Forges and heat-treatment shops want people away from the loading of hot parts. They need a floor-standing gantry robot with two vertical arms that spans the existing conveyors. The arms pick and place at the same time, at separate places and heights along the line but at one common depth. They also hand parts over in a shared zone. Scale and oil mist settle on everything. The shop's own fitters level, grease and repair the machine.

We build to order, about 20 a year. We have a fabrication and machining shop, with foundries, forges, moulders, extruders, sheet-metal firms, gear cutters, heat treaters, coaters and catalogue suppliers within reach.

The site gives 380 V three-phase, 6 bar air and M20 floor anchors. It fences the cell and finds room for a cabinet.

| Need | Target or limit |
|---|---|
| Payload, each arm, gripper included | 100 kg |
| Travel along the line, both arms together | at least 3.1 m |
| Shared zone | at least 0.6 m |
| Travel in depth; in height | at least 0.8 m each |
| Tool face, lowest | 1.9 m above floor or less |
| Speed along; depth and height | 1 m/s; 0.5 m/s |
| Repeatability | 0.3 mm |
| Change of tool height along the line from the moving load | at most 1.5 mm |
| Clear passage, arms raised | 4.0 m wide, 1.9 m high |
| Envelope | 6.6 × 2.7 m, 5.2 m high |
| Mass | at most 3.0 t |
| Floor out of level | up to 10 mm |
| Largest motor | 3 kW |
| Air temperature | 5 to 60 °C |
| Tool face | ISO 9409-1-125-6-M10, with 24 V signals and air |
| Loss of power or air | loaded arm stays up |

The designer's answer:

**What has to move**

X is the depth travel, Y1 and Y2 run along the line, and Z1 and Z2 are vertical. My mass estimates are 105 kg for a ram, 165 kg for a carriage and 835 kg for the bridge.

- Z moves 105 + 100 = 205 kg, a weight of 2.0 kN.
- Y moves 205 + 165 = 370 kg.
- X moves 835 + 2 × 370 = 1,575 kg.

I take 2 m/s² as working acceleration, so X reaches full speed in 0.25 s.

**One bridge, two carriages, rams between the girders**

| Choice | Taken | Alternative | Why it loses |
|---|---|---|---|
| Two arms | two carriages on one bridge | a bridge for each arm | two 1.0 m saddles plus 0.8 m travel make 2.8 m, over the 2.7 m depth |
| Bridge | two girders | one girder, rams at its side | a ram 145 mm off the axis of a 150 mm girder twists it: 7.26 kN × 0.145 m = 1.05 kN m with both carriages |
| X drive | one motor, shafts to both ends | a motor at each end | on a power loss only the guide blocks keep the ends in step |
| Y drive | rack and pinion | 4 m ball screw | a 40 mm screw whirls near 350 rpm; a 20 mm lead needs 3,000 rpm |
| Ram weight | air cylinder | counterweight | the same 1.36 kN adds 139 kg to each carriage |

The girders are 150 × 200 × 6 mm tubes, 500 mm apart. With both carriages' load placed at mid-span, each girder carries 3.63 kN. The rear one, with its rail pad above and a 100 × 12 mm flat below, has I ≈ 4.2 × 10⁷ mm⁴. It sags FL³/48EI = 1.1 mm over 5 m. The Y seats are milled with the bridge standing on its saddles, so its own weight adds no error.

**A frame that leaves the conveyors free**

Four 180 mm square columns stand at 5.0 × 1.65 m. Their braces stand on the outside and the tie bars sit at 2,225 mm, so the passage stays open. Each foot stands on six M20 studs, with nuts above and below. The lower nuts can go down 7 mm before they meet the studs' jam nuts, and the studs leave 54 mm upward.

**Driving a 5 m bridge without skewing it**

Driving one end only, 2.38 m from the middle, would put 3.15 kN × 2.38 m = 7.5 kN m into blocks 0.8 m apart. One reducer at mid-span therefore turns two cardan shafts. Each ends at a pinion stub under a saddle. Slit clamping hubs let the fitter phase the pinions and square the bridge.

With both carriages at the left end, that runway carries about 63% of the moving mass, so its pinion can see 0.63 × 8 = 5.0 kN. A double-row 3207 bearing beside the pinion takes the thrust. A 6007 at the far end floats.

**Motors against loads**

All drive pinions have 30 teeth and advance 200 mm a turn (radius 31.8 mm).

| Axis | Needed at 2 m/s², without friction | Rated / peak | Motor and ratio | Motor speed |
|---|---|---|---|---|
| X | 3.15 kN | 5.4 / 8 kN | 3 kW, 20:1 | 3,000 rpm |
| Y | 0.74 kN | 0.7 / 2.1 kN | 0.75 kW, 15:1 | 4,500 rpm |
| Z, upward | 2.0 + 0.41 − 1.36 = 1.06 kN | 2.75 / 6 kN | 1.5 kW, 20:1 | 3,000 rpm |

Y exceeds its rating only while it accelerates.

**Holding a ram up in the heat**

Without balance, the Z motor would hold 2.0 of its 2.75 kN all day, 73%, in air at up to 60 °C. An 80 mm cylinder at 0.3 MPa pulls 4,536 mm² × 0.3 = 1.36 kN, which leaves the motor 24%. If air and power both fail, the 10 N m brake holds 10 × 20 / 0.0318 = 6.3 kN, three times the loaded ram.

The brake acts through one reducer and one pinion. For service, a 12 mm index pin therefore locks the ram at one of four heights, and a lockable valve then dumps the air.

The ram is a 140 × 140 × 4 mm tube carrying two size 20 rails. Its blocks stand 560 mm apart on the carriage. The cylinder's offset loads them with 1.36 × 0.23 / 0.56 = 0.56 kN.

**Stopping**

Limit switches trip 60 mm (X), 130 mm (Y) and 30 mm (Z) before the buffers. On a power loss each Y drive shorts its motor through resistors. A carriage at full speed brings ½ × 370 × 1² = 185 J to a 400 J buffer. A photoelectric switch stops both carriages when their bumpers are 260 mm apart.

A shorted motor slows a carriage but doesn't hold it: with the power off, a push on a ram could roll it onto a fitter at work on the bridge. Each Y motor therefore has a 2.5 N m brake. It holds 2.5 × 15 / 0.0318 = 1.2 kN, about three times a hard push of 0.4 kN.

**Making twenty a year**

No piece repays tooling, so shapes come from sawn tube, cut plate and machining. Long seats are welded on with 5 to 9 mm of stock, stress relieved, then milled. Rails and racks push against milled shoulders.

| Pieces | Material | Process | What it asks of the shape |
|---|---|---|---|
| Columns, runways, girders, rams | S235 | sawn tube, welded, painted | square ends, vents |
| Feet, caps, flanges, gussets | S235 | laser-cut, welded | flat outlines |
| Rail and rack pads | S235 | welded, relieved, milled | stock, open access for the cutter |
| Guide and Z reducer brackets | S235 | cut, welded, relieved, milled | seats clear of the ribs |
| Carriage plate | aluminium 6061-T6 | milled, anodised | one 25 mm plate |
| Hangers, drive plates | S235 | cut, milled, blackened | bore square to a flat face |
| Stub shafts | 42CrMo4 | turned, milled, ground | stepped seats |
| Bearing housings, clamping hubs | C45 | turned, drilled; hubs slit by milling | round, then cross features |
| Trays, drive guard | DC01 | laser-cut, bent, powder-coated | one sheet thickness |

Bought parts include servos, reducers, cardan shafts, racks, pinions, rails, blocks, cylinders, buffers, chains, oil pumps and electrics. Reducers and cylinders have fluoroelastomer seals and the blocks have end seals. Felt pinions oil the racks. The X racks' teeth face down, so scale does not settle in them.

**Lines**

Cables enter at a socket box beside the left runway and cross one X chain to a box on the bridge. From there they follow one Y chain to each carriage. A hanging Z chain takes signals and air to sockets near each tool plate. Frame, bridge and carriages have their own earth wires, because ball guides are no earth path.

The 24 V supply in the cabinet gives 20 A. Five brakes take 3.7 A, four oil pumps 3.2 A and two tool sockets 4 A. That makes 10.9 A, too much for a 10 A supply, and leaves 9.1 A for switches and controls.

**Assembly and service**

1. Level the columns; fit runways, X blocks, tie bars and the X chain.
2. Lower the bridge; fit the stubs, shafts and X drive, square the bridge and tighten the hubs. Lay the Y rails and rack, then fit the Y blocks and chains.
3. Build each carriage with its ram on the bench, then lower it onto the Y blocks and add its Z chain, Y drive and motors.
4. Set backlash by shims at X and slotted plates at Y and Z.
5. Fit the cables; test brakes and stops.

**Check against the brief**

| Target | Verdict |
|---|---|
| 20 a year | not shown: the routes above need no dedicated tooling, but the shop hours for each machine are still to be worked out |
| 100 kg on each ram | to be tested; the drive forces suffice |
| Along the line, 3.1 m | met: 3.48 m between switches |
| Shared zone, 0.6 m | met: 0.67 m with the 260 mm safety gap |
| Depth and height, 0.8 m | met: 0.88 and 0.94 m between switches |
| Lowest tool face, 1.9 m | met: 1.69 m at the switch |
| Speeds | met by ratio and motor speed, with no reserve on Y: 1 m/s takes its motor's top speed of 4,500 rpm |
| Repeatability, 0.3 mm | to be tested; tooth play is 0.08 mm, and 5 arcmin in a Y or Z reducer adds 0.05 mm; the X reducer's play has yet to be specified |
| Tool height change, 1.5 mm | to be tested; 1.1 mm from the girders and about 0.1 mm from the runways |
| Passage, 4.0 × 1.9 m | met: 4.48 m between floor plates, 2.18 m under the tie bars |
| Envelope | met: 5.98 × 2.38 m, 4.71 m high with a ram raised |
| Mass, 3.0 t | met on estimate: 2.4 t at first, 2.7 t when the assemblies are added up; to be weighed |
| Floor, 10 mm | met: the other feet are raised to the highest one, with at least 44 mm of stud to spare |
| Largest motor, 3 kW | met: 3 kW on X; all five total 7.5 kW |
| 5 to 60 °C | to be tested, above all motor heating; first we need the motors' ratings at 60 °C, and the side load on the Y blocks, as the aluminium plate grows 0.22 mm more than the steel between the rails from 20 to 60 °C |
| Scale and oil mist | open: all the rails lie bare, and metal scrapers ahead of the blocks' end seals aren't in the model yet |
| Greasing and repair by the shop's fitters | X and Y grease nipples face outward, but about 3 m up; a work platform must be agreed with the buyer |
| Tool face and lines | met: six M10 on a 125 mm circle, 80 mm pilot, 10 mm pin hole; a 24 V signal socket and an air coupling on each ram |
| Ram stays up | to be tested; the brake's torque is 3 times what the loaded ram needs |

The trade-offs are these. The arms share one depth and block each other's far ends. The right Z chain passes the column caps with only 15 mm to spare when X and Y2 are at their buffers. Its sway is not known yet; if it exceeds that, the caps' inner corners must be cut back.

design.py (build123d, millimetres) builds the pieces and their assembly, and ends with product, the parts list, where each made piece names the folder of its shop programs. Its other words: bodies: what moves as one, the first standing still; joins: how the copies of a body hold; joints: a tree, each at 0 in the pose drawn; after: joints that move first; stops: copies that meet at the end of a range; couples: gears, screws, belts and cables; cables: drawn only; order: each copy with the way it comes from, and how far; show: about six seconds of the product at work; stands: false if it is held, hung or bolted down; mounted: what a wall, door or bench holds; carries: the load of its use; yearly: how many are made in a year; spec: the ratings, loads, sizes and flows of such a product; drives: what moves each axis; tools: tool points with their payload; tolerances: datums, sizes and fits that matter, by piece. Part 1 of 4:

FILE: design.py
"""Twin-ram gantry robot: a two-girder bridge (X) carries two carriages (Y1, Y2), each with an air-balanced ram (Z1, Z2).
The bridge lies along x and runs along y. Every axis is a servo, a reducer and a helical pinion on a rack."""

import math

from build123d import *


# ---- Standard parts
PITCH = {5: 0.8, 6: 1, 8: 1.25, 10: 1.5, 12: 1.75, 16: 2, 18: 2.5, 20: 2.5}
CLEAR = {5: 5.5, 6: 6.6, 8: 9, 10: 11, 12: 13.5, 16: 17.5, 20: 24}
CAP_HEAD = {5: (8.5, 4), 6: (10, 5), 8: (13, 6), 10: (16, 8), 12: (18, 10), 16: (24, 14)}  # ISO 4762: head, key
NUT, THIN_NUT = {6: (10, 5.2), 16: (24, 14.8), 20: (30, 18)}, {12: (18, 6), 18: (24, 4), 20: (30, 10)}  # across flats, height
WASHER = {8: (8.4, 16, 1.6), 10: (10.5, 20, 2), 16: (17, 30, 3), 20: (21, 37, 3)}  # ISO 7089
RAIL = {30: (28, 26, 80, 8, 14, 12), 20: (20, 17.5, 60, 5, 9.5, 8.5)}  # ISO 12090: width, height, pitch, screw, counterbore and its depth
BLOCK = {30: (97, 60, 45, 40, 40, 10), 20: (77, 44, 30, 36, 32, 6)}  # length, width, height over the seat, screws along and across, thread depth
ELBOW = 7  # from a block's end to the axis of its grease nipple or oil line
FIXED_BEARING, BEARING = (35, 72, 27, 46), (35, 62, 14, 44)  # 3207-2RS and 6007-2RS: bore, outside, width, inner ring
SUPPORT_RING, CIRCLIP = (45, 2.5), (33, 42, 1.5, 1.6)  # DIN 988: outside, thickness. DIN 471: groove, outside, thickness, groove's width
KEY = {22: (6, 6, 3.5, 32), 32: (10, 8, 5, 50)}  # DIN 6885 A, by shaft: width, height, depth in the shaft, length
RACK_DOWEL, DOWEL = (6, 32), (8, 40)  # ISO 8735. A fitter reams both parts together once they are set; here each comes with its hole
GLAND = {6: (15, 20), 10: (20, 22), 13: (24, 25)}  # M12, M16 and M20, by the thickest line that each grips: across flats, length
FIT, PRESS = 0.02, 0.01  # play of a located fit, taken off the shaft, and the interference of a bearing seat or dowel

# ---- Racks and pinions
MODULE, PRESSURE, TOOTH_STEP = 2, 20, 20 / 3
HELIX = math.degrees(math.acos(MODULE * math.pi / TOOTH_STEP))  # 19.53 degrees: 200 mm a turn
PINION_TEETH, FELT_TEETH, BACKLASH, FELT_PLAY = 30, 18, 0.08, 0.32
PINION_R, FELT_R = (teeth * TOOTH_STEP / 2 / math.pi for teeth in (PINION_TEETH, FELT_TEETH))
PINION_FACE, SHAFT_D, Y_SHAFT_D = 26, 32, 22  # X and Z share the thicker shaft, with its key, pinion and end washer
HUB_D, HUB_L, KEYWAY_TO = {22: 44, 32: 54}, {22: 14, 32: 30}, {22: 13.8, 32: 19.3}  # by shaft
PINION_L = {shaft: PINION_FACE + hub for shaft, hub in HUB_L.items()}
END_WASHER = {22: (32, 6, 18), 32: (42, 9, 27)}  # diameter, thickness, countersink
END_SCREW = {22: (8, 20, 19), 32: (12, 25, 28)}  # size, length, depth of the DIN 332 thread
RACK, RACK_L, RACK_PITCH, RACK_HOLE = 24, {"X": 2000, "Y": 4000, "Z": 1800}, 125, 9  # the Y rack's two lengths are drawn as one
RACK_LINE, RACK_DOWELS = RACK - MODULE, {"X": (875,), "Y": (125, 1875), "Z": (750,)}  # each side of the middle
FELT_AWAY = {"X": 70, "Y": 100, "Z": 80}  # from the pinion, along the rack

# ---- Seats. Runways, bridge, rams and guides are straightened, stress relieved, and then milled whole, with 5 to 9 mm of stock on their seats
PAD, RAIL_PAD_W, RACK_PAD = 12, 50, (10, 15)  # seat over the tube; a rack pad's edges from its screws, toward the teeth and the back
REBATE = (8, 3)  # along a rack's seat, where the pinion overhangs it: its wall from the screws, and its depth
RAIL_RIB, RACK_RIB, RACK_REBATE = (RAIL[30][0] / 2, RAIL_PAD_W / 2), (RACK_HOLE, RACK_PAD[1]), (-RACK_PAD[0], -REBATE[0])
SHOULDER, Z_SHOULDER = 5, 3.5  # height of the edges that rails, racks and blocks are pushed against before they are screwed down
# Drills and taps run on through the pads into the tubes' walls, which are drawn without those holes

# ---- Columns
SPAN, TRACK, COLUMN_TOP = 5000, 1650, 2610
COLUMN = (180, 180, 5)  # sections are width, height, wall
FLOOR, FOOT, FOOT_OUT, FOOT_Z = (750, 550, 20), (580, 420, 20), 115, 55
FOOT_TOP, GROUT_WINDOW = FOOT_Z + FOOT[2], (380, 220, 20)
STUDS = [(x, y) for x in (-250, 0, 250) for y in (-170, 170)]
ANCHORS, ANCHOR_D, STUD_L = [(x, y) for x in (-335, 335) for y in (-235, 0, 235)], 22, 150
BRACE, BRACE_OUT, BRACE_LEAN = (90, 90, 3), 295, 10
BRACE_L = BRACE_OUT / math.sin(math.radians(BRACE_LEAN))
CAP, CAP_BOLTS, CAP_BOLT_L, CAP_VENT = (500, 500, 15), 350, 55, 130  # vent
GUSSET_T, SMALL_GUSSET, MEDIUM_GUSSET, LARGE_GUSSET = 10, (90, 60), (100, 100), (160, 100)
FOOT_GUSSETS, RUNWAY_GUSSETS = 70, 210
TIE, TIE_Z, TIE_Y, TIE_CAP_T = (90, 90, 3), 2225, 1145, 3
TIE_PLATE, TIE_PAD_T, TIE_FLANGE_T, TIE_BOLTS = (180, 200), 15, 12, (140, 160)
TIE_L = SPAN + TIE[0] - 2 * TIE_CAP_T
TIE_FACE = TRACK / 2 + COLUMN[1] / 2 + TIE_PAD_T
TIE_STUB_L = TIE_Y - TIE[0] / 2 - TIE_FACE - TIE_FLANGE_T

# ---- Runways
RUNWAY, RUNWAY_L, RUNWAY_HOLES, RUNWAY_HOLE_D = (180, 200, 6), 2090, 980, 40
RUNWAY_Z = COLUMN_TOP + 2 * CAP[2] + RUNWAY[1] / 2
RUNWAY_TOP = RUNWAY_Z + RUNWAY[1] / 2
RUNWAY_END_T, STOP_PLATE, STOP_BOLTS, STOP_RISE = 20, (180, 350, 20), (116, 150), 80
X_RAIL_L, X_RACK_BACK = 1960, 2814
X_STROKE, BUFFER_Z, BUFFER_D, BUFFER_SCREWS, BUFFER_BASE_T = 1000, 2940, 70, 96, 12
X_RACK_PAD = 16  # leaves room between the pinion's end washer and the tube
X_RACK_X = SPAN / 2 - RUNWAY[0] / 2 - X_RACK_PAD - RACK / 2
SHAFT_Z = X_RACK_BACK - RACK_LINE - PINION_R
CAM, Z_CAM_L, SWITCH_L, SWITCH_GAP, X_SWITCH = (180, 20, 25), 80, 75, 2, (60, -140)  # limit and reference switches
TRIP = {"X": 60, "Y": 130, "Z": 30}  # a switch trips this far ahead of its buffer: 20 ms, and the way to stop from full speed

# ---- Bridge: y from its middle
BRIDGE_Y = 190
GIRDER, GIRDER_L, GIRDER_Y, GIRDER_HOLES, GIRDER_HOLE_D = (150, 200, 6), 5180, 250, 1830, 50
GIRDER_IN, GIRDER_OUT = GIRDER_Y - GIRDER[0] / 2, GIRDER_Y + GIRDER[0] / 2
GIRDER_FLAT = (4000, 100, 12)  # under each girder: it stiffens it, and its welds pull against those of the pad
SADDLE, SADDLE_EAR, SADDLE_RIB, X_BLOCKS = (200, 1000, 20), (100, 325), 12, (-400, 0, 400)
SADDLE_Z = RUNWAY_TOP + PAD + BLOCK[30][2]
SADDLE_TOP = SADDLE_Z + SADDLE[2]
GIRDER_Z, GIRDER_TOP = SADDLE_TOP + GIRDER[1] / 2, SADDLE_TOP + GIRDER[1]
GIRDER_CAP_T, GIRDER_CAP_FLARE, GIRDER_CAP_HOLE, SADDLE_GUSSET_X = 10, (165, 55), 30, 2430
STRIKER = (80, 60, 15)
BUFFER_L = RUNWAY_L / 2 + RUNWAY_END_T - SADDLE[1] / 2 - X_STROKE / 2
Y_RAILS, FRONT_PAD, Y_RACK_BACK, Y_RACK_X = (3600, 1200), (-281, -191), -209, 300  # the joints of the two tracks lie far apart
Y_PAD_L = sum(Y_RAILS) / 2  # each pad is two butt-welded lengths
Y_SEAT = GIRDER_TOP + PAD
CROSS_TIE_T, CROSS_TIE_H, CROSS_TIE_EAR = 25, 180, (100, 120)
Y_BUMPER, Z_BUMPER = (80, 80, 12, 12), (50, 40, 10, 10)  # diameter, height, stud and its length
CABLE_IN_X, CABLE_OUT_X, OIL_OUT_X, CABLE_HOLE_D = -2370, -175, 2260, 50  # the X motor's cables and an oil line run inside the front girder

# ---- X drive
SHAFT_Y, X_RATIO = -450, 20
MOUNT, MOUNT_Z, X_REDUCER_SCREWS = (286, 480, 20), 2860, 160
X_REDUCER, X_REDUCER_TOP, X_REDUCER_FOOT = (120, 140, 140), 150, (190, 15)
GUARD, GUARD_Z, GUARD_T, GUARD_TOP_DEPTH, GUARD_FLOOR = (290, 240, 460), 2570, 2, 70, 200
GUARD_NOTCH, GUARD_ARM, GUARD_SCREWS = (50, 125, 255), 290, (80, 272)
HANGER, HANGER_SCREWS, HANGER_DOWELS = (65, 85, 20), (-35, 15, 65), (-10, 40)  # ahead of and behind the shaft, thickness
HANGER_SEAT = (-SADDLE[1] / 2 - SHAFT_Y, HANGER[1])
SHIM_T, SHIM_GRIP = 1, 6  # over each hanger; the fitter picks its thickness to set the backlash
CARTRIDGE, CARTRIDGE_BARREL, CARTRIDGE_FLANGE, CARTRIDGE_PCD = (92, 160), 84, (126, 12), 110  # spigot and length first
COVER_D, COVER_T, COVER_PCD, COVER_BORES, COVER_GAP = 92, 8, 82, (56, 64), 0.6  # the gap under its flange lets it clamp the bearing at any tolerance
FELT_STANDOFF, FELT_STUD = 21, 8  # the stud is short, so that a worn felt pinion comes out in place
HANGER_X = X_RACK_X - RACK / 2 - FELT_STANDOFF
COMPANION, CLAMP_D, CLAMP_SLIT, CROSS_SLIT = 55, 64, 5, (37.5, 4, -6)  # the cross slit's start, width and floor
CLAMP_SCREWS = [(22.5, 12, z) for z in (10, 28)]  # seats of their heads
COMPANION_FLANGE, COMPANION_PCD, COMPANION_PILOT = (90, 12), 74.5, (47, 2)  # DIN cardan flange, size 90
STUB_L, STUB_COLLAR, STUB_NECK, STUB_LEAD, LOOSE_INSET = 317, 42, 34, 0.4, 6
STUB_END = PINION_FACE / 2 - 1  # the pinion overhangs the shaft by 1, so that its washer clamps it
CARTRIDGE_AT = RACK / 2 + FELT_STANDOFF + STUB_END  # this and the next count from the stub's tip
FIXED_AT, LOOSE_AT = PINION_L[SHAFT_D] - 1 + SUPPORT_RING[1], CARTRIDGE_AT + CARTRIDGE[1] - LOOSE_INSET - BEARING[2]
FIXED_SEAT, COVER_SPIGOT = FIXED_AT + FIXED_BEARING[2] - CARTRIDGE_AT, FIXED_AT - CARTRIDGE_AT + COVER_GAP
X_SHOULDER = X_REDUCER[0] / 2 + 5
CARDAN_L = X_RACK_X + STUB_END - STUB_L - 1 - X_SHOULDER - COMPANION
CARDAN_D, CARDAN_JOINT, CARDAN_FLANGE_T, CARDAN_SLIP, SPLINE = 60, 70, 10, 300, (54, 60)

# ---- Servos (flange, length, pilot, bolt circle, screw, shaft, shaft length, flange thickness) and reducers
SERVO = {"X": (130, 340, 110, 145, 8, 22, 55, 12), "Y": (80, 210, 70, 90, 6, 19, 35, 8), "Z": (130, 290, 110, 145, 8, 22, 55, 12)}
Y_REDUCER, Y_RATIO = (90, 215, 80, 100, 12), 15  # flange, length, pilot, bolt circle, flange thickness
Z_REDUCER, Z_REDUCER_TOP, Z_RATIO = (115, 165, 110, 130, 12), 140, 20
NECK, JOURNAL = {22: 56, 32: 66}, {22: 30, 32: 40}  # by shaft: a long neck takes the output bearing up to the pinion
HUB_WALL, HUB_TOP, HUB_SCREW = 14, 8, (5.5, 5, -18)  # a reducer's clamping hub

# ---- Carriages: x and y from the ram's axis, z from the plate's top
RAM_X, Y_LIMITS = (-880, 1000), (-1970, 1770)
CARRIAGE_X, CARRIAGE_W, CARRIAGE_T, Y_BLOCKS = (-380, 580), 640, 25, (-300, 90, 480)
CARRIAGE_TOP = Y_SEAT + BLOCK[30][2] + CARRIAGE_T
BUMPER_PLATE, BUMPER_PLATE_SCREWS = (210, 100, 12), 120
RANGE_SWITCH, RANGE_SWITCH_AT, RANGE_SWITCH_OUT = (18, 55), (85, 32), 20  # looks from carriage 1 at carriage 2: thread, length, place on the bumper plate
CARRIAGE_STEP = CARRIAGE_X[1] - CARRIAGE_X[0] + 2 * (BUMPER_PLATE[2] + Y_BUMPER[1])
CROSS_TIES = [limit + x + end * (BUMPER_PLATE[2] + Y_BUMPER[1]) for end, limit, x in zip((-1, 1), Y_LIMITS, CARRIAGE_X)]
RAM_WINDOW, RAM_WINDOW_Y, CHAIN_WINDOW, WINDOW_R, COUNTERBORE = (264, 250), 35, (124, 53), 8, {6: (11, 6.5), 8: (14, 9)}
Y_PINION = (440, Y_RACK_BACK + RACK_LINE + PINION_R)
Y_FELT = (Y_PINION[0] - FELT_AWAY["Y"], Y_RACK_BACK + RACK_LINE + FELT_R)
PINION_HOLE, DRIVE_PLATE, DRIVE_SLOTS, SLOT_TRAVEL = 84, (150, 110, 12), (124, 70), 12
Y_NOSE = DRIVE_PLATE[2] + CARRIAGE_T + BLOCK[30][2] - RACK / 2 - PINION_FACE / 2 - HUB_L[Y_SHAFT_D]
Y_SWITCHES = [(-360, 300), (560, 300)]
GUIDE, GUIDE_Z, GUIDE_PLAY, Z_BLOCKS = (230, 20), (-465, 185), 2, (-420, 140)  # the play lies beside the blocks that have no shoulder
CHEEK_T, CHEEK_DEPTH, CHEEK_KNEES = 10, (70, 200), (-320, -60, 30)
GUIDE_FLANGE, GUIDE_FLANGE_Y, GUIDE_SCREWS, GUIDE_SCREW_X, Z_SWITCH = (50, 180, 15), 22, (-70, 0, 70), 155, 170
GUIDE_DOWEL, GUIDE_STRIP = 35, 6  # the strip beside a cheek stays raw, and lies in the carriage's window
BUMPER_SEAT, BUMPER_SEAT_SCREWS, Z_BUMPERS = (160, 50, 15), 136, (60, 5)  # the bumpers' spacing, and how far they lie behind the screws
DISTRIBUTOR, DISTRIBUTOR_Z, DISTRIBUTOR_SCREWS, OIL_RUN = (120, 24, 26), 40, 40, 16  # on the guide's back, and how far from it the oil lines run
LOCK, LOCK_AT, LOCK_SCREWS, LOCK_Z, LOCK_STROKES = (70, 40, 50), (40, -115), 48, 28, (50, 350, 650, 950)  # the ram is pinned for service at these lifts
LOCK_PIN, LOCK_HOLE, LOCK_TRAVEL, LOCK_GAP = 12, 14, 15, 3
Z_PINION_Y, Z_PINION_Z, UPRIGHT_X = -70, 200, -200
UPRIGHT, Z_BASE, Z_BASE_SLOTS, Z_BASE_SLOT_X, Z_GUSSETS = (260, 310, 20), (145, 260, 12), (70, 170), -265, 220
Z_BASE_X, REDUCER_GUSSET = UPRIGHT_X + UPRIGHT[2] - Z_BASE[0] / 2, (230, 120)
CYLINDER_X, CYLINDER, CYLINDER_CAP, CYLINDER_SCREWS, CYLINDER_BOSS = 230, (80, 25, 1428), (93, 40), 72, 45  # ISO 15552, 80 x 1300

# ---- Rams
RAM, RAM_L, RAM_FOOT, Z_STROKE = (140, 140, 4), 2000, -1520, 1000
RAM_SLOT, RAM_SLOT_PITCH, RAM_SLOT_FIRST, RAM_SLOTS = (70, 40), 190, 225, 10
RAM_TOP = RAM_FOOT + RAM_L
Z_RAIL_L, Z_RAIL_X, Z_RAIL_Z, Z_PAD, Z_RACK_Z = 1720, 42, -640, (1830, 30), -540
Z_SEAT, Z_RACK_PAD = RAM[1] / 2 + PAD, 16
GUIDE_Y = Z_SEAT + BLOCK[20][2]
Z_RACK_X, Z_RACK_BACK = -RAM[0] / 2 - Z_RACK_PAD - RACK / 2, Z_PINION_Y + PINION_R + RACK_LINE
Z_NOSE = Z_RACK_X - PINION_FACE / 2 - HUB_L[SHAFT_D] - UPRIGHT_X
LONG_STANDOFF = Z_RACK_X - RACK / 2 - UPRIGHT_X - UPRIGHT[2]
STOP_BAR, STOP_BAR_SCREWS, STOP_BAR_PLAY = (114, 70, 70), 40, 1  # the play lies under it, in its groove
STOP_BAR_Z = GUIDE_Z[1] + BUMPER_SEAT[2] + Z_BUMPER[1] + STOP_BAR[1] / 2
TOOL_PLATE, TOOL_OUTER_HOLES, RAM_GUSSETS = (400, 280, 20), (340, 220), 45
TOOL_PCD, TOOL_PILOT, TOOL_PIN, TOOL_TURN = 125, 80, 10, 15  # ISO 9409-1-125-6-M10, turned so that its screws clear the ram's walls
SOCKET_PLATE, SOCKET_PLATE_SCREWS, TOOL_SOCKETS, TOOL_SOCKET_L = (120, 60, 6), 96, 36, 40  # over the lowest front slot
HEAD_T, HEAD_SCREWS = 15, 80
ROD_PLATE, ROD_PLATE_Z, ROD_SCREWS, ROD_SHELF = (110, 100, 12), -1390, [(x, y) for x in (-38, 38) for y in (-32, 12)], (190, 80, 15)
ROD_SHELF_X, ROD_SHELF_TOP = RAM[0] / 2 + 2 * ROD_PLATE[2], ROD_PLATE_Z + ROD_PLATE[1] / 2
ROD_GUSSET, FLOATING_JOINT, ROD_L = (105, 78), (48, 80, 26), 1390

# ---- Cable chains, trays, pumps and boxes
CHAIN, CHAIN_WALL, CHAIN_BAR, CHAIN_LINK, CHAIN_EAR = (110, 45), 8, (24, 5), 60, (40, 100)
CHAIN_END, CHAIN_END_SCREWS, CHAIN_END_THREAD, CHAIN_GAP = (60, 139, 5), 125, 17, 0.5
CHAIN_R = {"X": 175, "Y": 125, "Z": 65}
ARM, X_ARM_L, Y_ARM_L, X_ARM_Z, Y_ARM_Z = (40, 40, 5), 260, 335, 2750, 2987
TRAY, TRAY_T, TRAY_SCREWS, TRAY_WINDOW = (170, 100), 2, 136, (260, 96)
X_TRAY_L, X_TRAY_ARMS, Y_TRAY_L, Y_TRAY_ARMS = 985, 600, 1480, 960
X_TRAY_X, Y_TRAY_Y = -SPAN / 2 - RUNWAY[0] / 2 - X_ARM_L + TRAY[0] / 2, GIRDER_OUT + Y_ARM_L - TRAY[0] / 2
X_TRAY_FLOOR, Y_TRAY_FLOOR = X_ARM_Z + ARM[1] / 2 + TRAY_T, Y_ARM_Z + ARM[1] / 2 + TRAY_T
DUCT, DUCT_X = (120, 60, 2), (-2220, -120)
X_CHAIN = (120, 560, 260)  # along the run: fixed end, centre of the bend, moving end
DRIVER_X, DRIVER_W, DRIVER_Y, DRIVER_SCREWS, BRACKET_T = (-200, 240), 80, (255, 315, 655), (50, 275), 6
Y_CHAIN_FIXED, Y_CHAIN_BENDS = 300, (-1760, 2000)
Z_CHAIN_X, Z_CHAIN = 410, (30, -905, 370)
POST_X, POSTS, POST_PLATE = -2570, (40, 130), (315, 150, 6)
POST_L = X_TRAY_FLOOR + CHAIN[1] + 2 * CHAIN_R["X"] + CHAIN_GAP + CHAIN_END[2] - SADDLE_TOP
DRIVER_H = Y_TRAY_FLOOR + CHAIN[1] + 2 * CHAIN_R["Y"] + CHAIN_GAP + CHAIN_END[2] - CARRIAGE_TOP
HEAD_ARM_X, HEAD_ARM_Y, HEAD_ARM_DEPTH, HEAD_ARM_TAB = 490, 52, (45, 210), 160
HEAD_ARM_BACK = CHAIN_R["Z"] + CHAIN[1] / 2 + CHAIN_GAP + CHAIN_END[2]
ANCHOR, PUMP_BRACKET, PUMP_SCREWS, PUMP_Z, BRACKET_SCREWS = (120, 60, 70), (110, 60, 230), 94, 215, 38
PUMP_HEAD, PUMP_TANK, PUMP_PAD = (76, 90, 90), (76, 80, 110), (110, 70, 12)
PUMP_AT, REGULATOR_AT, END_PUMP_X, MID_PUMP = (250, 135), (420, 135), -2520, (225, 3010)
BOX = {"Base": (260, 156, 140), "Bridge": (280, 170, 220), "Carriage": (160, 110, 130)}
BOX_EAR, BOX_EAR_T, BOX_SCREW_INSET = {"Base": 44, "Bridge": 16, "Carriage": 44}, 4, 8  # the long ears reach out from under the glands
BASE_BOX_Y, BRIDGE_BOX_Z, CARRIAGE_BOX = -560, 3020, (20, 245)
BOX_NECK, BOX_NECK_Y, BOX_NECK_PLAY = (176, 120, 27), -50, 2  # reaches through the cross tie, so that a spanner gets at its glands
GLAND_PITCH, GLAND_ROW, SOCKET_PITCH = 30, 28, 50  # a bundle's glands stand in two staggered rows
SIDE_GLANDS = [CARRIAGE_BOX[1] + y for y in (-33, 0, 33)], (22, 55, 88)  # columns and rows on a carriage box's sides
POWER, ENCODER, SIGNAL, AIR, OIL = (12, "black rubber"), (7, "dark grey rubber"), (9, "grey rubber"), (12, "blue plastic"), (4, "clear")  # cables and hoses
LEAD, EARTH, TOOL_LINES = (4, "black rubber"), (5, "green plastic"), [(6, "grey rubber"), (6, "blue plastic")]
LUG, LUG_BARREL, GROMMET = (10, 1), (8, 8, 20), (4, 2, 3)  # ring and its thickness; diameter, start and end; lip, its thickness, lining
FRAME_EARTH, BRIDGE_EARTH, CARRIAGE_EARTH = 45, (80, 3080), (-145, SIDE_GLANDS[0][2])  # earth screws, on spots that are masked from the coat
PLUGS = {"Power plug": (23, POWER), "Encoder plug": (17, ENCODER), "Signal plug": (12, LEAD)}  # M23, M17 and M12 round plugs
PLUG_L, PLUG_THREAD, CABLE_GRIP = 30, 10, 8
PUMP_SOCKET, PUMP_OUTLET_Z = Pos(0, PUMP_HEAD[1] / 2, PUMP_HEAD[2] + 2), 20
REGULATOR, REGULATOR_PORT_Z, REGULATOR_SOCKET = (60, 60, 56), -14, Pos(0, 71, 42)
PIPE, FITTING = {"G1/2": (20.955, 1.814, 24), "G3/8": (16.662, 1.337, 22)}, (10, 20)  # ISO 228: diameter, pitch, and a fitting's flats; its thread's and body's length
DUMP_VALVE, DUMP_UNION = 50, 25
X_BUNDLE_Y = -60  # where the X chain's cables enter the bridge's box

X, Y, Z = Vector(1, 0, 0), Vector(0, 1, 0), Vector(0, 0, 1)
UP, DOWN = (Align.CENTER, Align.CENTER, Align.MIN), (Align.CENTER, Align.CENTER, Align.MAX)


# ---- Patterns and features
def grid(dx, dy, x=0, y=0):
    return [(x + i * dx / 2, y + j * dy / 2) for i in (-1, 1) for j in (-1, 1)]


def pair(dx, x=0, y=0):
    return [(x - dx / 2, y), (x + dx / 2, y)]


def square_on(circle):
    return grid(circle / math.sqrt(2), circle / math.sqrt(2))


def row(length, pitch):
    count = int((length - pitch / 2) // pitch) + 1
    return [(k - (count - 1) / 2) * pitch for k in range(count)]


def frame(origin, z=(0, 0, 1), x=None):
    return Location(Plane(origin, x_dir=x or ((0, 0, 1) if z[0] else (1, 0, 0)), z_dir=z))


def way(at, direction=Z):
    return (at * Pos(direction)).position - at.position


def holes(d, spots, face=Location(), depth=None):
    """Holes from a face inward, or right through."""
    with Locations(*[face * Pos(*spot) for spot in spots]):
        if depth:
            Cylinder(d / 2, depth, align=DOWN, mode=Mode.SUBTRACT)
        else:
            Hole(d / 2)


def blind_threads(size, spots, face, depth):
    holes(size, spots, face, depth)
    holes(round(size - PITCH[size], 1), spots, face, depth + 3 * PITCH[size])


def plate(length, width, thickness, corner=3, at=(0, 0)):
    with BuildSketch() as outline:
        with Locations(at):
            RectangleRounded(length, width, corner)
    extrude(outline.sketch, thickness)


def prism(points, thickness, on=Plane.XY):
    with BuildSketch(on) as outline:
        Polygon(*points, align=None)
    extrude(outline.sketch, thickness, dir=on.z_dir)


def tube(section, length):
    """A cold-formed hollow section along z, from 0; its corners are twice the wall."""
    width, height, wall = section
    with BuildSketch() as outline:
        RectangleRounded(width, height, 2 * wall)
        RectangleRounded(width - 2 * wall, height - 2 * wall, wall, mode=Mode.SUBTRACT)
    extrude(outline.sketch, length)


def turned(points):
    """A ring or shaft about z through (radius, z)."""
    with BuildSketch(Plane.XZ) as outline:
        Polygon(*points, align=None)
    revolve(outline.sketch, Axis.Z)


def rod(d, start, end, at=Location(), mode=Mode.ADD):
    with Locations(at * Pos(0, 0, min(start, end))):
        Cylinder(d / 2, abs(end - start), align=UP, mode=mode)


def spigot(d, tip, root, at=Location()):
    """A shaft end or pilot with a lead-in at its tip."""
    lead = math.copysign(0.5, root - tip)
    rod(d, tip + lead, root, at)
    with Locations(at * frame((0, 0, tip + lead), (0, 0, -lead))):
        Cone(d / 2, d / 2 - abs(lead), abs(lead), align=UP)


def gland(d, at):
    """Grips and seals a cable or hose where it leaves a box."""
    flats, length = next(size for most, size in GLAND.items() if d <= most)
    add(at * hexagon(flats, -1, length - 6))
    rod(flats - 3, 0, length, at)
    rod(d, 0, length, at, Mode.SUBTRACT)


def oil_ports(ports):
    for at in ports:
        rod(OIL[0] + 6, -1, CABLE_GRIP, at)
        rod(OIL[0], 0, CABLE_GRIP, at, Mode.SUBTRACT)


def socket(plug, mouth):
    d, (cable, _) = PLUGS[plug]
    rod(d, -25, 0, mouth)
    holes(cable, [(0, 0)], mouth, CABLE_GRIP)


def block(size, at, corner=0, mode=Mode.ADD):
    """A box that stands on a point, with its upright edges chamfered."""
    with BuildSketch(Plane(at)) as outline:
        Rectangle(*size[:2])
        if corner:
            chamfer(outline.vertices(), corner)
    extrude(outline.sketch, size[2], mode=mode)


def folded(points, thickness, width, on=Plane.YZ):
    """Sheet whose middle runs through the points, bent at an inside radius of one thickness."""
    with BuildSketch(on) as outline:
        with BuildLine():
            FilletPolyline(*points, radius=1.5 * thickness)
        trace(line_width=thickness)
    extrude(outline.sketch, width / 2, dir=on.z_dir, both=True)


def slots(width, spots, thickness):
    with BuildSketch() as outline:
        with Locations(*spots):
            SlotCenterToCenter(SLOT_TRAVEL, width, rotation=90)
    extrude(outline.sketch, thickness, mode=Mode.SUBTRACT)


def slab(x, y, z, mode=Mode.ADD):
    """A box between two values on each axis."""
    block((x[1] - x[0], y[1] - y[0], z[1] - z[0]), (sum(x) / 2, sum(y) / 2, z[0]), mode=mode)


def ribbed_pad(length, edges, rib, seat=PAD, rise=SHOULDER):
    """A seat along x between two edges, and the rib between two y that is its shoulder."""
    ends = (-length / 2, length / 2)
    slab(ends, edges, (0, seat))
    slab(ends, rib, (seat, seat + rise))


def rebate(length, edges, seat=PAD):
    """Takes the raw edge of a pad out of the pinion's way."""
    slab((-length / 2, length / 2), edges, (seat - REBATE[1], seat), Mode.SUBTRACT)


def hexagon(flats, start, end):
    with BuildSketch(Plane.XY.offset(start)) as outline:
        RegularPolygon(flats / 2, 6, major_radius=False)
    return extrude(outline.sketch, end - start, mode=Mode.PRIVATE)


def key_floor(shaft):
    return frame((shaft / 2 - KEY[shaft][2], 0, 0), (1, 0, 0))


def keyseat(at, shaft=SHAFT_D):
    """DIN 6885 seat in a shaft along z, on its +x side."""
    with BuildSketch(Plane(at * key_floor(shaft))) as outline:
        SlotOverall(KEY[shaft][3], KEY[shaft][0])
    extrude(outline.sketch, KEY[shaft][1], mode=Mode.SUBTRACT)


def helical_teeth(teeth, face, backlash):
    """Right-handed involute teeth; one points along +x in the middle of the face."""
    r = teeth * TOOTH_STEP / 2 / math.pi
    angle = math.atan(math.tan(math.radians(PRESSURE)) / math.cos(math.radians(HELIX)))
    base, root, tip = r * math.cos(angle), r - 1.25 * MODULE, r + MODULE
    twist = face * math.tan(math.radians(HELIX)) / r

    def half(radius):
        roll = math.acos(min(base / radius, 1))
        return (TOOTH_STEP / 2 - backlash) / 2 / r + math.tan(angle) - angle - math.tan(roll) + roll

    def spot(radius, turn):
        return radius * math.cos(turn - twist / 2), radius * math.sin(turn - twist / 2)

    start = max(base, root + 0.6)
    flank = [(root, half(start) + 0.35 / r)] + [(q := start + (tip - start) * k / 4, half(q)) for k in range(5)]
    with BuildSketch(Plane.XY.offset(-face / 2)) as outline:
        with BuildLine():
            for k in range(teeth):
                middle = 2 * math.pi * k / teeth
                rising, falling = ([spot(q, middle + side * a) for q, a in flank] for side in (-1, 1))
                Spline(*rising)
                Line(rising[-1], falling[-1])
                Spline(*falling)
                Line(falling[0], spot(root, middle + 2 * math.pi / teeth - flank[0][1]))
        make_face()
    add(Solid.extrude_linear_with_rotation(outline.sketch.face(), (0, 0, -face / 2), (0, 0, face), math.degrees(twist)))


# ---- Columns and tie bars
def make_floor_plate():
    with BuildPart() as part:
        plate(*FLOOR)
        holes(20, STUDS)
        holes(ANCHOR_D, ANCHORS)  # for the site's M20 anchors
        with BuildSketch():
            RectangleRounded(*GROUT_WINDOW)
        extrude(amount=FLOOR[2], mode=Mode.SUBTRACT)
    return part.part


def make_foot_plate():
    with BuildPart() as part:
        plate(*FOOT, corner=8)
        holes(CLEAR[20], STUDS)
        holes(CAP_VENT, [(-FOOT_OUT, 0)])
    return part.part


def make_column():
    with BuildPart() as part:
        tube(COLUMN, COLUMN_TOP - FOOT_TOP)
    return part.part


def make_brace():
    """Its foot is mitred to the foot plate and its head is scarfed to the column, on the -x side."""
    with BuildPart() as part:
        tube(BRACE, BRACE_L)
        split(bisect_by=Plane(Pos(-BRACE[0] / 2, 0, BRACE[0] * math.tan(math.radians(BRACE_LEAN))) * Rot(0, BRACE_LEAN, 0)))
        split(bisect_by=Plane(Pos(BRACE[0] / 2, 0, BRACE_L) * Rot(0, 90 + BRACE_LEAN, 0)))
    return part.part


def make_cap_plate():
    with BuildPart() as part:
        plate(*CAP)
        holes(CLEAR[16], grid(CAP_BOLTS, CAP_BOLTS))
        holes(CAP_VENT, [(0, 0)])
    return part.part


def gusset(long, short):
    """The corner is clipped to clear the weld that it bridges."""
    with BuildPart() as part:
        prism([(12, 0), (long, 0), (long, 8), (8, short), (0, short), (0, 12)], GUSSET_T)
    return part.part


def make_small_gusset():
    return gusset(*SMALL_GUSSET)


def make_medium_gusset():
    return gusset(*MEDIUM_GUSSET)


def make_large_gusset():
    return gusset(*LARGE_GUSSET)


def make_tie_pad():
    with BuildPart() as part:
        plate(*TIE_PLATE, TIE_PAD_T)
        holes(12, grid(*TIE_BOLTS))
    return part.part


def make_tie_flange():
    with BuildPart() as part:
        plate(*TIE_PLATE, TIE_FLANGE_T)
        holes(CLEAR[12], grid(*TIE_BOLTS))
        holes(ANCHOR_D, [(0, 0)])  # vent
    return part.part


def make_tie_stub():
    with BuildPart() as part:
        tube(TIE, TIE_STUB_L)
    return part.part


def make_tie_bar():
    with BuildPart() as part:
        tube(TIE, TIE_L)
        holes(CLEAR[8], pair(SPAN - TIE[0] / 2), frame((0, TIE[1] / 2, TIE_L / 2), (0, 1, 0), (0, 0, 1)), TIE[2])  # vents into the stubs
    return part.part


def make_tie_cap():
    with BuildPart() as part:
        plate(*TIE[:2], TIE_CAP_T, corner=2 * TIE[2])
    return part.part


# ---- Runways
def make_runway():
    with BuildPart() as part:
        tube(RUNWAY, RUNWAY_L)
        holes(RUNWAY_HOLE_D, pair(RUNWAY_HOLES), frame((0, 0, RUNWAY_L / 2), (1, 0, 0)))
    return part.part


def make_runway_end():
    with BuildPart() as part:
        plate(*RUNWAY[:2], RUNWAY_END_T, corner=2 * RUNWAY[2])
        holes(16, grid(*STOP_BOLTS))
    return part.part


def make_stop_plate():
    with BuildPart() as part:
        plate(*STOP_PLATE, at=(0, STOP_RISE))
        holes(CLEAR[16], grid(*STOP_BOLTS))
        holes(CLEAR[10], pair(BUFFER_SCREWS, y=BUFFER_Z - RUNWAY_Z))
    return part.part


def rail_holes(size, length, y=0):
    return [(x, y) for x in row(length, RAIL[size][2])]


def rack_holes(axis, middle=0, y=0):
    return [(middle + x, y) for x in row(RACK_L[axis], RACK_PITCH)]


def rack_dowels(axis, middle=0, y=0):
    return [(middle + side * x, y) for x in RACK_DOWELS[axis] for side in (-1, 1)]


def rail_pad(length):
    with BuildPart() as part:
        ribbed_pad(length, (-RAIL_PAD_W / 2, RAIL_PAD_W / 2), RAIL_RIB)
        holes(8, rail_holes(30, length))
    return part.part


def rack_pad(axis, seat):
    """The rack's back lies toward +y."""
    with BuildPart() as part:
        ribbed_pad(RACK_L[axis], (-RACK_PAD[0], RACK_PAD[1]), RACK_RIB, seat)
        rebate(RACK_L[axis], RACK_REBATE, seat)
        holes(6, rack_holes(axis))
        holes(RACK_DOWEL[0], rack_dowels(axis))
    return part.part


def make_x_rail_pad():
    return rail_pad(X_RAIL_L)


def make_x_rack_pad():
    return rack_pad("X", X_RACK_PAD)


def switch_cam(length):
    with BuildPart() as part:
        Box(length, *CAM[1:], align=UP)
    return part.part


def make_switch_cam():
    return switch_cam(CAM[0])


def make_z_switch_cam():
    return switch_cam(Z_CAM_L)


def tray_arm(length, more=()):
    with BuildPart() as part:
        tube(ARM, length)
        holes(5, [*pair(TRAY_SCREWS, length - TRAY[0] / 2), *more], frame((0, ARM[1] / 2, 0), (0, 1, 0), (0, 0, 1)), ARM[2])
    return part.part


def make_x_tray_arm():
    return tray_arm(X_ARM_L, [(FRAME_EARTH, 0)])


def make_y_tray_arm():
    return tray_arm(Y_ARM_L)


def box_screws(kind, x=0, y=0):
    length, width, _ = BOX[kind]
    apart = length + 2 * (BOX_EAR[kind] - BOX_SCREW_INSET)
    return grid(apart, width - 20, x, y) if kind == "Base" else pair(apart, x, y)


def chain_screws(x):
    return [(x, side * CHAIN_EAR[1] / 2) for side in (-1, 1)]


def tray(length, arms):
    side = TRAY[0] / 2 - TRAY_T / 2
    folded([(-side, TRAY[1]), (-side, TRAY_T / 2), (side, TRAY_T / 2), (side, TRAY[1])], TRAY_T, length)
    holes(CLEAR[5], grid(arms, TRAY_SCREWS))


def make_x_tray():
    with BuildPart() as part:
        tray(X_TRAY_L, X_TRAY_ARMS)
        holes(CLEAR[6], chain_screws(X_CHAIN[0] - CHAIN_EAR[0] / 2 - X_TRAY_L / 2) + box_screws("Base", BASE_BOX_Y + X_TRAY_L / 2))
    return part.part


def make_y_tray():
    with BuildPart() as part:
        tray(Y_TRAY_L, Y_TRAY_ARMS)
    return part.part


def make_feed_tray():
    """The middle length: both Y chains start here, and their cables come up through its window."""
    with BuildPart() as part:
        tray(Y_TRAY_L, Y_TRAY_ARMS)
        holes(CLEAR[6], grid(2 * Y_CHAIN_FIXED - CHAIN_EAR[0], CHAIN_EAR[1]))
        with BuildSketch():
            RectangleRounded(*TRAY_WINDOW, WINDOW_R)
        extrude(amount=TRAY_T, mode=Mode.SUBTRACT)
    return part.part


# ---- Bridge
def girder():
    tube(GIRDER, GIRDER_L)
    holes(GIRDER_HOLE_D, pair(GIRDER_HOLES), frame((0, 0, GIRDER_L / 2), (1, 0, 0)))


def make_rear_girder():
    with BuildPart() as part:
        girder()
    return part.part


GIRDER_PORTS = [frame((i * GIRDER[0] / 2, j * GIRDER[1] / 2, GIRDER_L / 2 + x), (i, j, 0)) for i, j, x in ((1, 0, CABLE_IN_X), (-1, 0, CABLE_OUT_X), (0, -1, OIL_OUT_X))]


def make_front_girder():
    with BuildPart() as part:
        girder()
        for port in GIRDER_PORTS:
            holes(CABLE_HOLE_D, [(0, 0)], port, GIRDER[2])
    return part.part


def make_girder_flat():
    with BuildPart() as part:
        Box(*GIRDER_FLAT, align=UP)
    return part.part


def make_girder_cap():
    half, high = GIRDER[0] / 2, GIRDER[1]
    out, inward = half + GIRDER_CAP_FLARE[0], half + GIRDER_CAP_FLARE[1]
    with BuildPart() as part:
        prism([(-inward, 0), (out, 0), (out, 8), (half, high), (-half, high), (-inward, 8)], GIRDER_CAP_T)
        holes(GIRDER_CAP_HOLE, [(0, high / 2)])
    return part.part


def block_screws(size, middles):
    return [spot for x, y in middles for spot in grid(*BLOCK[size][3:5], x, y)]


HANGER_SPOTS, HANGER_PINS = ([(HANGER_X - HANGER[2] / 2 - SPAN / 2, SHAFT_Y + y) for y in ys] for ys in (HANGER_SCREWS, HANGER_DOWELS))
SADDLE_SHOULDER = (-BLOCK[30][1] / 2 - SADDLE_RIB, -BLOCK[30][1] / 2)


def saddle_plate():
    """Its top face here is its underside on the bridge, and is milled after welding. Its ear carries the hanger."""
    x, y = SADDLE[0] / 2, SADDLE[1] / 2
    prism([(x, -y), (x, y), (-x, y), (-x, -GIRDER_IN - SADDLE_EAR[0] / 2), (-x - SADDLE_EAR[0], -SADDLE_EAR[1]), (-x - SADDLE_EAR[0], -y)], SADDLE[2])
    holes(CLEAR[8], block_screws(30, [(0, y) for y in X_BLOCKS]))
    holes(CLEAR[10], HANGER_SPOTS)
    holes(DOWEL[0], HANGER_PINS)


def make_left_saddle():
    """Its shoulder lines up the blocks of the leading rail; those of the right saddle find their own place."""
    with BuildPart() as part:
        saddle_plate()
        slab(SADDLE_SHOULDER, (-SADDLE[1] / 2, SADDLE[1] / 2), (SADDLE[2], SADDLE[2] + SHOULDER))
        holes(12, [X_SWITCH])
    return part.part


def make_right_saddle():
    with BuildPart() as part:
        saddle_plate()
        mirror(about=Plane.YZ, mode=Mode.REPLACE)
    return part.part


def make_striker():
    with BuildPart() as part:
        plate(*STRIKER)
    return part.part


BUMPER_Z = CARRIAGE_TOP - CARRIAGE_T / 2


def make_cross_tie():
    """Joins the girders and carries the bumper that ends a carriage's travel."""
    ear, rise = CROSS_TIE_EAR[0] / 2, CROSS_TIE_EAR[1]
    with BuildPart() as part:
        prism([(-GIRDER_IN, -CROSS_TIE_H), (GIRDER_IN, -CROSS_TIE_H), (GIRDER_IN, 0), (ear + rise / 2, 0), (ear, rise), (-ear, rise), (-ear - rise / 2, 0), (-GIRDER_IN, 0)], CROSS_TIE_T)
        holes(Y_BUMPER[2], [(0, BUMPER_Z - GIRDER_TOP)])
        blind_threads(6, box_screws("Bridge", y=BRIDGE_BOX_Z - GIRDER_TOP), Pos(0, 0, CROSS_TIE_T), 15)
        blind_threads(5, [(0, 0)], frame((BRIDGE_EARTH[0], BRIDGE_EARTH[1] - GIRDER_TOP, 0), (0, 0, -1)), 10)
        with BuildSketch():
            with Locations((BOX_NECK_Y, BRIDGE_BOX_Z - GIRDER_TOP)):
                RectangleRounded(*[side + 2 * BOX_NECK_PLAY for side in BOX_NECK[:2]], WINDOW_R)
        extrude(amount=CROSS_TIE_T, mode=Mode.SUBTRACT)
    return part.part


def make_rear_pad():
    return rail_pad(Y_PAD_L)


FRONT_RIB, FRONT_REBATE = (RAIL[30][0] / 2 - GIRDER_Y, Y_RACK_BACK), (Y_RACK_BACK + RACK_HOLE + REBATE[0], FRONT_PAD[1])


def on_front_pad(spots, end):
    """Those of the Y rack's holes that fall on the pad at one end."""
    return [(x - end * Y_PAD_L / 2, y) for x, y in spots("Y", Y_RACK_X, Y_RACK_BACK + RACK_HOLE) if end * x > 0]


def front_pad(end):
    """Its y are the bridge's. One rib is the shoulder of both rail and rack."""
    with BuildPart() as part:
        ribbed_pad(Y_PAD_L, FRONT_PAD, FRONT_RIB)
        rebate(Y_PAD_L, FRONT_REBATE)
        holes(8, rail_holes(30, Y_PAD_L, -GIRDER_Y))
        holes(6, on_front_pad(rack_holes, end))
        holes(RACK_DOWEL[0], on_front_pad(rack_dowels, end))
    return part.part


def make_front_pad():
    return front_pad(1)


def make_left_front_pad():
    return front_pad(-1)


def make_cable_duct():
    with BuildPart() as part:
        tube(DUCT, DUCT_X[1] - DUCT_X[0])
    return part.part


def make_chain_post():
    with BuildPart() as part:
        tube(ARM, POST_L)
    return part.part


POST_PLATE_AT = (POST_X + ARM[0] / 2 + 10 - POST_PLATE[0] / 2, sum(POSTS) / 2)
X_END_AT = (X_TRAY_X, X_CHAIN[2] + CHAIN_END[0] / 2 - BRIDGE_Y)


def make_post_plate():
    with BuildPart() as part:
        plate(*POST_PLATE, corner=WINDOW_R)
        holes(CLEAR[6], pair(CHAIN_END_SCREWS, X_END_AT[0] - POST_PLATE_AT[0], X_END_AT[1] - POST_PLATE_AT[1]))
        holes(CLEAR[6], [(POST_X - POST_PLATE_AT[0], y - POST_PLATE_AT[1]) for y in POSTS])  # vents
    return part.part


def make_pump_pad():
    with BuildPart() as part:
        plate(*PUMP_PAD)
        holes(6, pair(PUMP_SCREWS))
    return part.part


def angle_bracket(width, foot, height):
    """Its back is at y = 0 and its foot points to +y."""
    folded([(foot, BRACKET_T / 2), (BRACKET_T / 2, BRACKET_T / 2), (BRACKET_T / 2, height)], BRACKET_T, width)
    holes(CLEAR[6], pair(PUMP_SCREWS, y=BRACKET_SCREWS))


def make_pump_bracket():
    with BuildPart() as part:
        angle_bracket(*PUMP_BRACKET)
        holes(6, pair(PUMP_SCREWS), frame((0, 0, PUMP_Z), (0, 1, 0)))
    return part.part


# ---- X drive
def make_reducer_mount():
    with BuildPart() as part:
        plate(*MOUNT)
        holes(10, grid(X_REDUCER_SCREWS, X_REDUCER_SCREWS, y=SHAFT_Z - MOUNT_Z))
        for side in (-1, 1):
            blind_threads(6, [(GUARD_Z + z - MOUNT_Z, 0) for z in GUARD_SCREWS], frame((side * MOUNT[0] / 2, 0, MOUNT[2] / 2), (side, 0, 0), (0, 1, 0)), 12)
    return part.part


def guard_side():
    """Depth and height of the corners of a side, from its bottom round to its top."""
    depth, height = GUARD[1:]
    start, low, high = GUARD_NOTCH
    return [(depth, 3 * GUARD_T), (depth, low), (start, low), (start, high), (depth, high), (depth, GUARD_ARM), (GUARD_TOP_DEPTH, GUARD_ARM), (GUARD_TOP_DEPTH, height)]


def make_drive_guard():
    """Its front is at y = 0; the notches in its sides pass the cardan shafts."""
    width, depth, height = GUARD
    side, mid, bottom = width / 2 - GUARD_T / 2, GUARD_T / 2, 3 * GUARD_T
    with BuildPart() as part:
        folded([(-side, depth), (-side, mid), (side, mid), (side, depth)], GUARD_T, 2 * height, Plane.XY)
        with BuildSketch(Plane.YZ):
            Polygon((0, bottom), *guard_side(), (0, height), align=None)
        extrude(amount=width, both=True, mode=Mode.INTERSECT)
        folded([(GUARD_FLOOR, mid), (mid, mid), (mid, 2 * bottom)], GUARD_T, width - 2 * bottom)
        holes(CLEAR[6], [(depth - MOUNT[2] / 2, z) for z in GUARD_SCREWS], Location(Plane.YZ))
    return part.part


HANGER_TOP = SADDLE_Z - SHIM_T - SHAFT_Z
HANGER_FELT, HANGER_PIN_DEPTH = (FELT_AWAY["X"], PINION_R - FELT_R), DOWEL[1] - SADDLE[2] + 2


def make_hanger():
    ahead, behind, thickness = HANGER
    with BuildPart() as part:
        with BuildSketch() as outline:
            Polygon((-ahead, -ahead), (behind, -ahead), (behind, HANGER_TOP), (HANGER_SEAT[0], HANGER_TOP), (-ahead, ahead), align=None)
            fillet(outline.vertices().group_by(Axis.Y)[0], ahead / 2)
        extrude(amount=thickness)
        holes(CARTRIDGE[0], [(0, 0)])
        holes(8, square_on(CARTRIDGE_PCD) + [HANGER_FELT])
        seat = frame((0, HANGER_TOP, thickness / 2), (0, 1, 0))
        blind_threads(10, [(x, 0) for x in HANGER_SCREWS], seat, 20)
        holes(DOWEL[0], [(x, 0) for x in HANGER_DOWELS], seat, HANGER_PIN_DEPTH)
    return part.part


def make_hanger_shim():
    """Its slots are open, so that it is changed with the screws only slackened."""
    width = HANGER[2]
    with BuildPart() as part:
        with BuildSketch():
            with Locations((sum(HANGER_SEAT) / 2, -SHIM_GRIP / 2)):
                Rectangle(HANGER_SEAT[1] - HANGER_SEAT[0], width + SHIM_GRIP)
            with Locations(*[(x, width / 2) for x in HANGER_SCREWS + HANGER_DOWELS]):
                SlotCenterToCenter(width, CLEAR[10], rotation=90, mode=Mode.SUBTRACT)
        extrude(amount=SHIM_T)
    return part.part


def make_bearing_cartridge():
    """The cover clamps the 3207 to the step in its bore; the 6007 is free to slide in the narrower part."""
    length, pilot, barrel, rim, back = CARTRIDGE[1], (CARTRIDGE[0] - FIT) / 2, CARTRIDGE_BARREL / 2, CARTRIDGE_FLANGE[0] / 2, HANGER[2] + CARTRIDGE_FLANGE[1]
    fixed, loose = FIXED_BEARING[1] / 2, BEARING[1] / 2
    with BuildPart() as part:
        turned([(fixed + 0.5, 0), (pilot - 0.5, 0), (pilot, 0.5), (pilot, HANGER[2]), (rim, HANGER[2]), (rim, back), (barrel, back), (barrel, length),
                (loose, length), (loose, FIXED_SEAT + 0.5), (loose + 0.5, FIXED_SEAT), (fixed, FIXED_SEAT), (fixed, 0.5)])
        holes(CLEAR[8], square_on(CARTRIDGE_PCD))
        blind_threads(5, square_on(COVER_PCD), Rot(180, 0, 0), 10)
    return part.part


def make_bearing_cover():
    outer, pilot, (bore, recess), low = COVER_D / 2, FIXED_BEARING[1] / 2 - 0.05, [d / 2 for d in COVER_BORES], -COVER_SPIGOT
    with BuildPart() as part:
        turned([(bore, COVER_T), (outer, COVER_T), (outer, 0), (pilot, 0), (pilot, low + 0.5), (pilot - 0.5, low), (recess, low), (recess, 0), (bore, 0)])
        holes(CLEAR[5], square_on(COVER_PCD))
    return part.part


CIRCLIP_AT = LOOSE_AT + BEARING[2]
STUB_STEPS = [(SHAFT_D + PRESS, PINION_L[SHAFT_D]), (BEARING[0] + PRESS, FIXED_AT + FIXED_BEARING[2]), (STUB_COLLAR, LOOSE_AT),
              (BEARING[0] + PRESS, CIRCLIP_AT + LOOSE_INSET), (STUB_NECK, STUB_L - COMPANION + 1), (SHAFT_D - FIT, STUB_L)]  # diameter and end of each step


def make_stub_shaft():
    """Its end screw clamps pinion, support ring and the 3207's inner ring to the collar."""
    with BuildPart() as part:
        for (d, end), start in zip(STUB_STEPS, [0] + [z for _, z in STUB_STEPS]):
            rod(d, start, end)
        rims = part.edges().filter_by(GeomType.CIRCLE).group_by(Axis.Z)
        chamfer([rims[k].sort_by(SortBy.RADIUS)[-1] for k in (0, 1, -3, -1)], STUB_LEAD)
        rod(STUB_COLLAR, CIRCLIP_AT, CIRCLIP_AT + CIRCLIP[3], mode=Mode.SUBTRACT)
        rod(CIRCLIP[0], CIRCLIP_AT, CIRCLIP_AT + CIRCLIP[3])
        keyseat(Pos(0, 0, PINION_L[SHAFT_D] / 2))
        blind_threads(END_SCREW[SHAFT_D][0], [(0, 0)], Rot(180, 0, 0), END_SCREW[SHAFT_D][2])
    return part.part


CLAMP_SEATS = [frame(spot, (0, 1, 0)) for spot in CLAMP_SCREWS]

def make_companion_flange():
    """A slit hub without play: two M8 of class 12.9 at 40 N m hold 330 N m. Slackened, it lets the pinions be phased and the bridge squared."""
    bore, hub, rim, back = SHAFT_D / 2, CLAMP_D / 2, COMPANION_FLANGE[0] / 2, COMPANION - COMPANION_FLANGE[1]
    pilot, tip, (start, width, floor) = (COMPANION_PILOT[0] - FIT) / 2, COMPANION + COMPANION_PILOT[1], CROSS_SLIT
    with BuildPart() as part:
        turned([(bore + 0.5, 0), (hub - 1, 0), (hub, 1), (hub, back), (rim, back), (rim, COMPANION), (pilot, COMPANION), (pilot, tip - 0.5), (pilot - 0.5, tip), (bore, tip), (bore, 0.5)])
        holes(8, square_on(COMPANION_PCD), Pos(0, 0, COMPANION), COMPANION_FLANGE[1])
        slab((floor, rim), (-rim, rim), (start, start + width), Mode.SUBTRACT)
        slab((0, rim), (-CLAMP_SLIT / 2, CLAMP_SLIT / 2), (0, start), Mode.SUBTRACT)
        for seat in CLAMP_SEATS:
            for d, low, high in ((COUNTERBORE[8][0], 0, hub), (CLEAR[8], -seat.position.Y, 0), (8, -CLAMP_D, 0)):
                rod(d, low, high, seat, Mode.SUBTRACT)
    return part.part


def end_washer_for(shaft):
    d, thickness, sink = END_WASHER[shaft]
    with BuildPart() as part:
        Cylinder(d / 2, thickness, align=UP)
        chamfer(part.edges().filter_by(GeomType.CIRCLE).sort_by(Axis.Z)[-1], 0.5)
        with Locations((0, 0, thickness)):
            CounterSinkHole(CLEAR[END_SCREW[shaft][0]] / 2, sink / 2, counter_sink_angle=90)
    return part.part


def make_end_washer():
    return end_washer_for(SHAFT_D)


def make_y_end_washer():
    return end_washer_for(Y_SHAFT_D)


# ---- Carriages
Y_BLOCK_SPOTS = [(x, y) for x in Y_BLOCKS for y in (-GIRDER_Y, GIRDER_Y)]
GUIDE_SPOTS = [(side * GUIDE_SCREW_X, GUIDE_FLANGE_Y + y) for side in (-1, 1) for y in GUIDE_SCREWS]
GUIDE_PINS = [(side * GUIDE_SCREW_X, GUIDE_FLANGE_Y - side * GUIDE_DOWEL) for side in (-1, 1)]
BLOCK_PINS = [(x, (BLOCK[30][1] + DOWEL[0]) / 2 - GIRDER_Y) for x in Y_BLOCKS]  # they stand out below, as the front blocks' shoulder
Z_BASE_SPOTS = grid(*Z_BASE_SLOTS, Z_BASE_SLOT_X, Z_PINION_Y)
ANCHOR_AT = (Z_CHAIN_X, CHAIN[1] / 2 - CHAIN_R["Z"])
CARRIAGE_WINDOWS = [(RAM_WINDOW, (0, RAM_WINDOW_Y))] + [(CHAIN_WINDOW, (Z_CHAIN_X, side * CHAIN_R["Z"])) for side in (-1, 1)]
CARRIAGE_BORES = [(PINION_HOLE, Y_PINION), (CYLINDER_BOSS + 1, (CYLINDER_X, 0))]
CARRIAGE_ENDS = [frame((x, 0, -CARRIAGE_T / 2), (end, 0, 0), (0, 1, 0)) for end, x in zip((-1, 1), CARRIAGE_X)]


def make_carriage_plate():
    """Its top is at z = 0 and the ram's axis at the origin."""
    with BuildPart() as part:
        with BuildSketch():
            with Locations((sum(CARRIAGE_X) / 2, 0)):
                RectangleRounded(CARRIAGE_X[1] - CARRIAGE_X[0], CARRIAGE_W, WINDOW_R)
            for size, at in CARRIAGE_WINDOWS:
                with Locations(at):
                    RectangleRounded(*size, WINDOW_R, mode=Mode.SUBTRACT)
            for d, at in CARRIAGE_BORES:
                with Locations(at):
                    Circle(d / 2, mode=Mode.SUBTRACT)
        extrude(amount=-CARRIAGE_T)
        with Locations(*block_screws(30, Y_BLOCK_SPOTS)):
            CounterBoreHole(CLEAR[8] / 2, COUNTERBORE[8][0] / 2, COUNTERBORE[8][1])
        holes(CLEAR[10], grid(CYLINDER_SCREWS, CYLINDER_SCREWS, CYLINDER_X))
        holes(12, Y_SWITCHES)
        holes(10, GUIDE_SPOTS + Z_BASE_SPOTS + pair(LOCK_SCREWS, *LOCK_AT))
        holes(DOWEL[0], GUIDE_PINS + BLOCK_PINS)
        holes(8, grid(*DRIVE_SLOTS, *Y_PINION) + [Y_FELT])
        holes(6, [spot for x, y in (PUMP_AT, REGULATOR_AT, ANCHOR_AT) for spot in pair(PUMP_SCREWS, x, y + BRACKET_SCREWS)])
        holes(6, [spot for x in DRIVER_X for spot in pair(DRIVER_SCREWS[0], x, DRIVER_SCREWS[1])] + box_screws("Carriage", *CARRIAGE_BOX))
        blind_threads(5, [CARRIAGE_EARTH], Location(), 10)
        for end in CARRIAGE_ENDS:
            blind_threads(8, pair(BUMPER_PLATE_SCREWS), end, 20)
    return part.part


def make_bumper_plate():
    """Spreads a bumper's blow over the carriage's edge. One carries the range switch, and the one that faces it is its target."""
    with BuildPart() as part:
        plate(*BUMPER_PLATE)
        holes(CLEAR[8], pair(BUMPER_PLATE_SCREWS))
        holes(Y_BUMPER[2], [(0, 0)])
        holes(RANGE_SWITCH[0], [RANGE_SWITCH_AT])
    return part.part


def make_drive_plate():
    """Its slots set the pinion's backlash; its counterbores face the carriage."""
    with BuildPart() as part:
        plate(*DRIVE_PLATE)
        holes(Y_REDUCER[2], [(0, 0)])
        with Locations(*[(x, y, DRIVE_PLATE[2]) for x, y in square_on(Y_REDUCER[3])]):
            CounterBoreHole(CLEAR[6] / 2, COUNTERBORE[6][0] / 2, COUNTERBORE[6][1])
        slots(CLEAR[8], grid(*DRIVE_SLOTS), DRIVE_PLATE[2])
    return part.part


Z_BLOCK_SPOTS = [(x, z) for x in (-Z_RAIL_X, Z_RAIL_X) for z in Z_BLOCKS]
Z_BLOCK_SCREWS = [spot for x, z in Z_BLOCK_SPOTS for spot in grid(BLOCK[20][4], BLOCK[20][3], x, z)]


Z_OIL_SPOTS = [(x, z - math.copysign(BLOCK[20][0] / 2 + ELBOW, z)) for x, z in Z_BLOCK_SPOTS]
GUIDE_SEAT = (-Z_RAIL_X - BLOCK[20][1] / 2 - GUIDE_PLAY, Z_RAIL_X + BLOCK[20][1] / 2)
GUIDE_ENDS = [frame((0, z, GUIDE[1] / 2), (0, side, 0), (side, 0, 0)) for side, z in zip((-1, 1), GUIDE_Z)]


def make_guide_plate():
    """The groove in its top seats the ram's four blocks, and keeps the cutter away from the cheeks."""
    with BuildPart() as part:
        slab((-GUIDE[0] / 2, GUIDE[0] / 2), GUIDE_Z, (0, GUIDE[1] + SHOULDER))
        slab(GUIDE_SEAT, GUIDE_Z, (GUIDE[1], GUIDE[1] + SHOULDER), Mode.SUBTRACT)
        holes(CLEAR[5], Z_BLOCK_SCREWS)
        holes(CLEAR[8], Z_OIL_SPOTS)
        holes(5, pair(DISTRIBUTOR_SCREWS, y=DISTRIBUTOR_Z))
        holes(12, [(0, Z_SWITCH)])
        for end in GUIDE_ENDS:
            blind_threads(8, pair(BUMPER_SEAT_SCREWS), end, 20)
    return part.part


def make_bumper_seat():
    """Its screws lie on the x axis, over the guide plate's edge."""
    with BuildPart() as part:
        plate(*BUMPER_SEAT, at=(0, Z_BUMPERS[1]))
        holes(CLEAR[8], pair(BUMPER_SEAT_SCREWS))
        holes(Z_BUMPER[2], pair(Z_BUMPERS[0], y=Z_BUMPERS[1]))
    return part.part


LOCK_FACE = frame((0, -LOCK[1] / 2, LOCK_Z), (0, -1, 0))
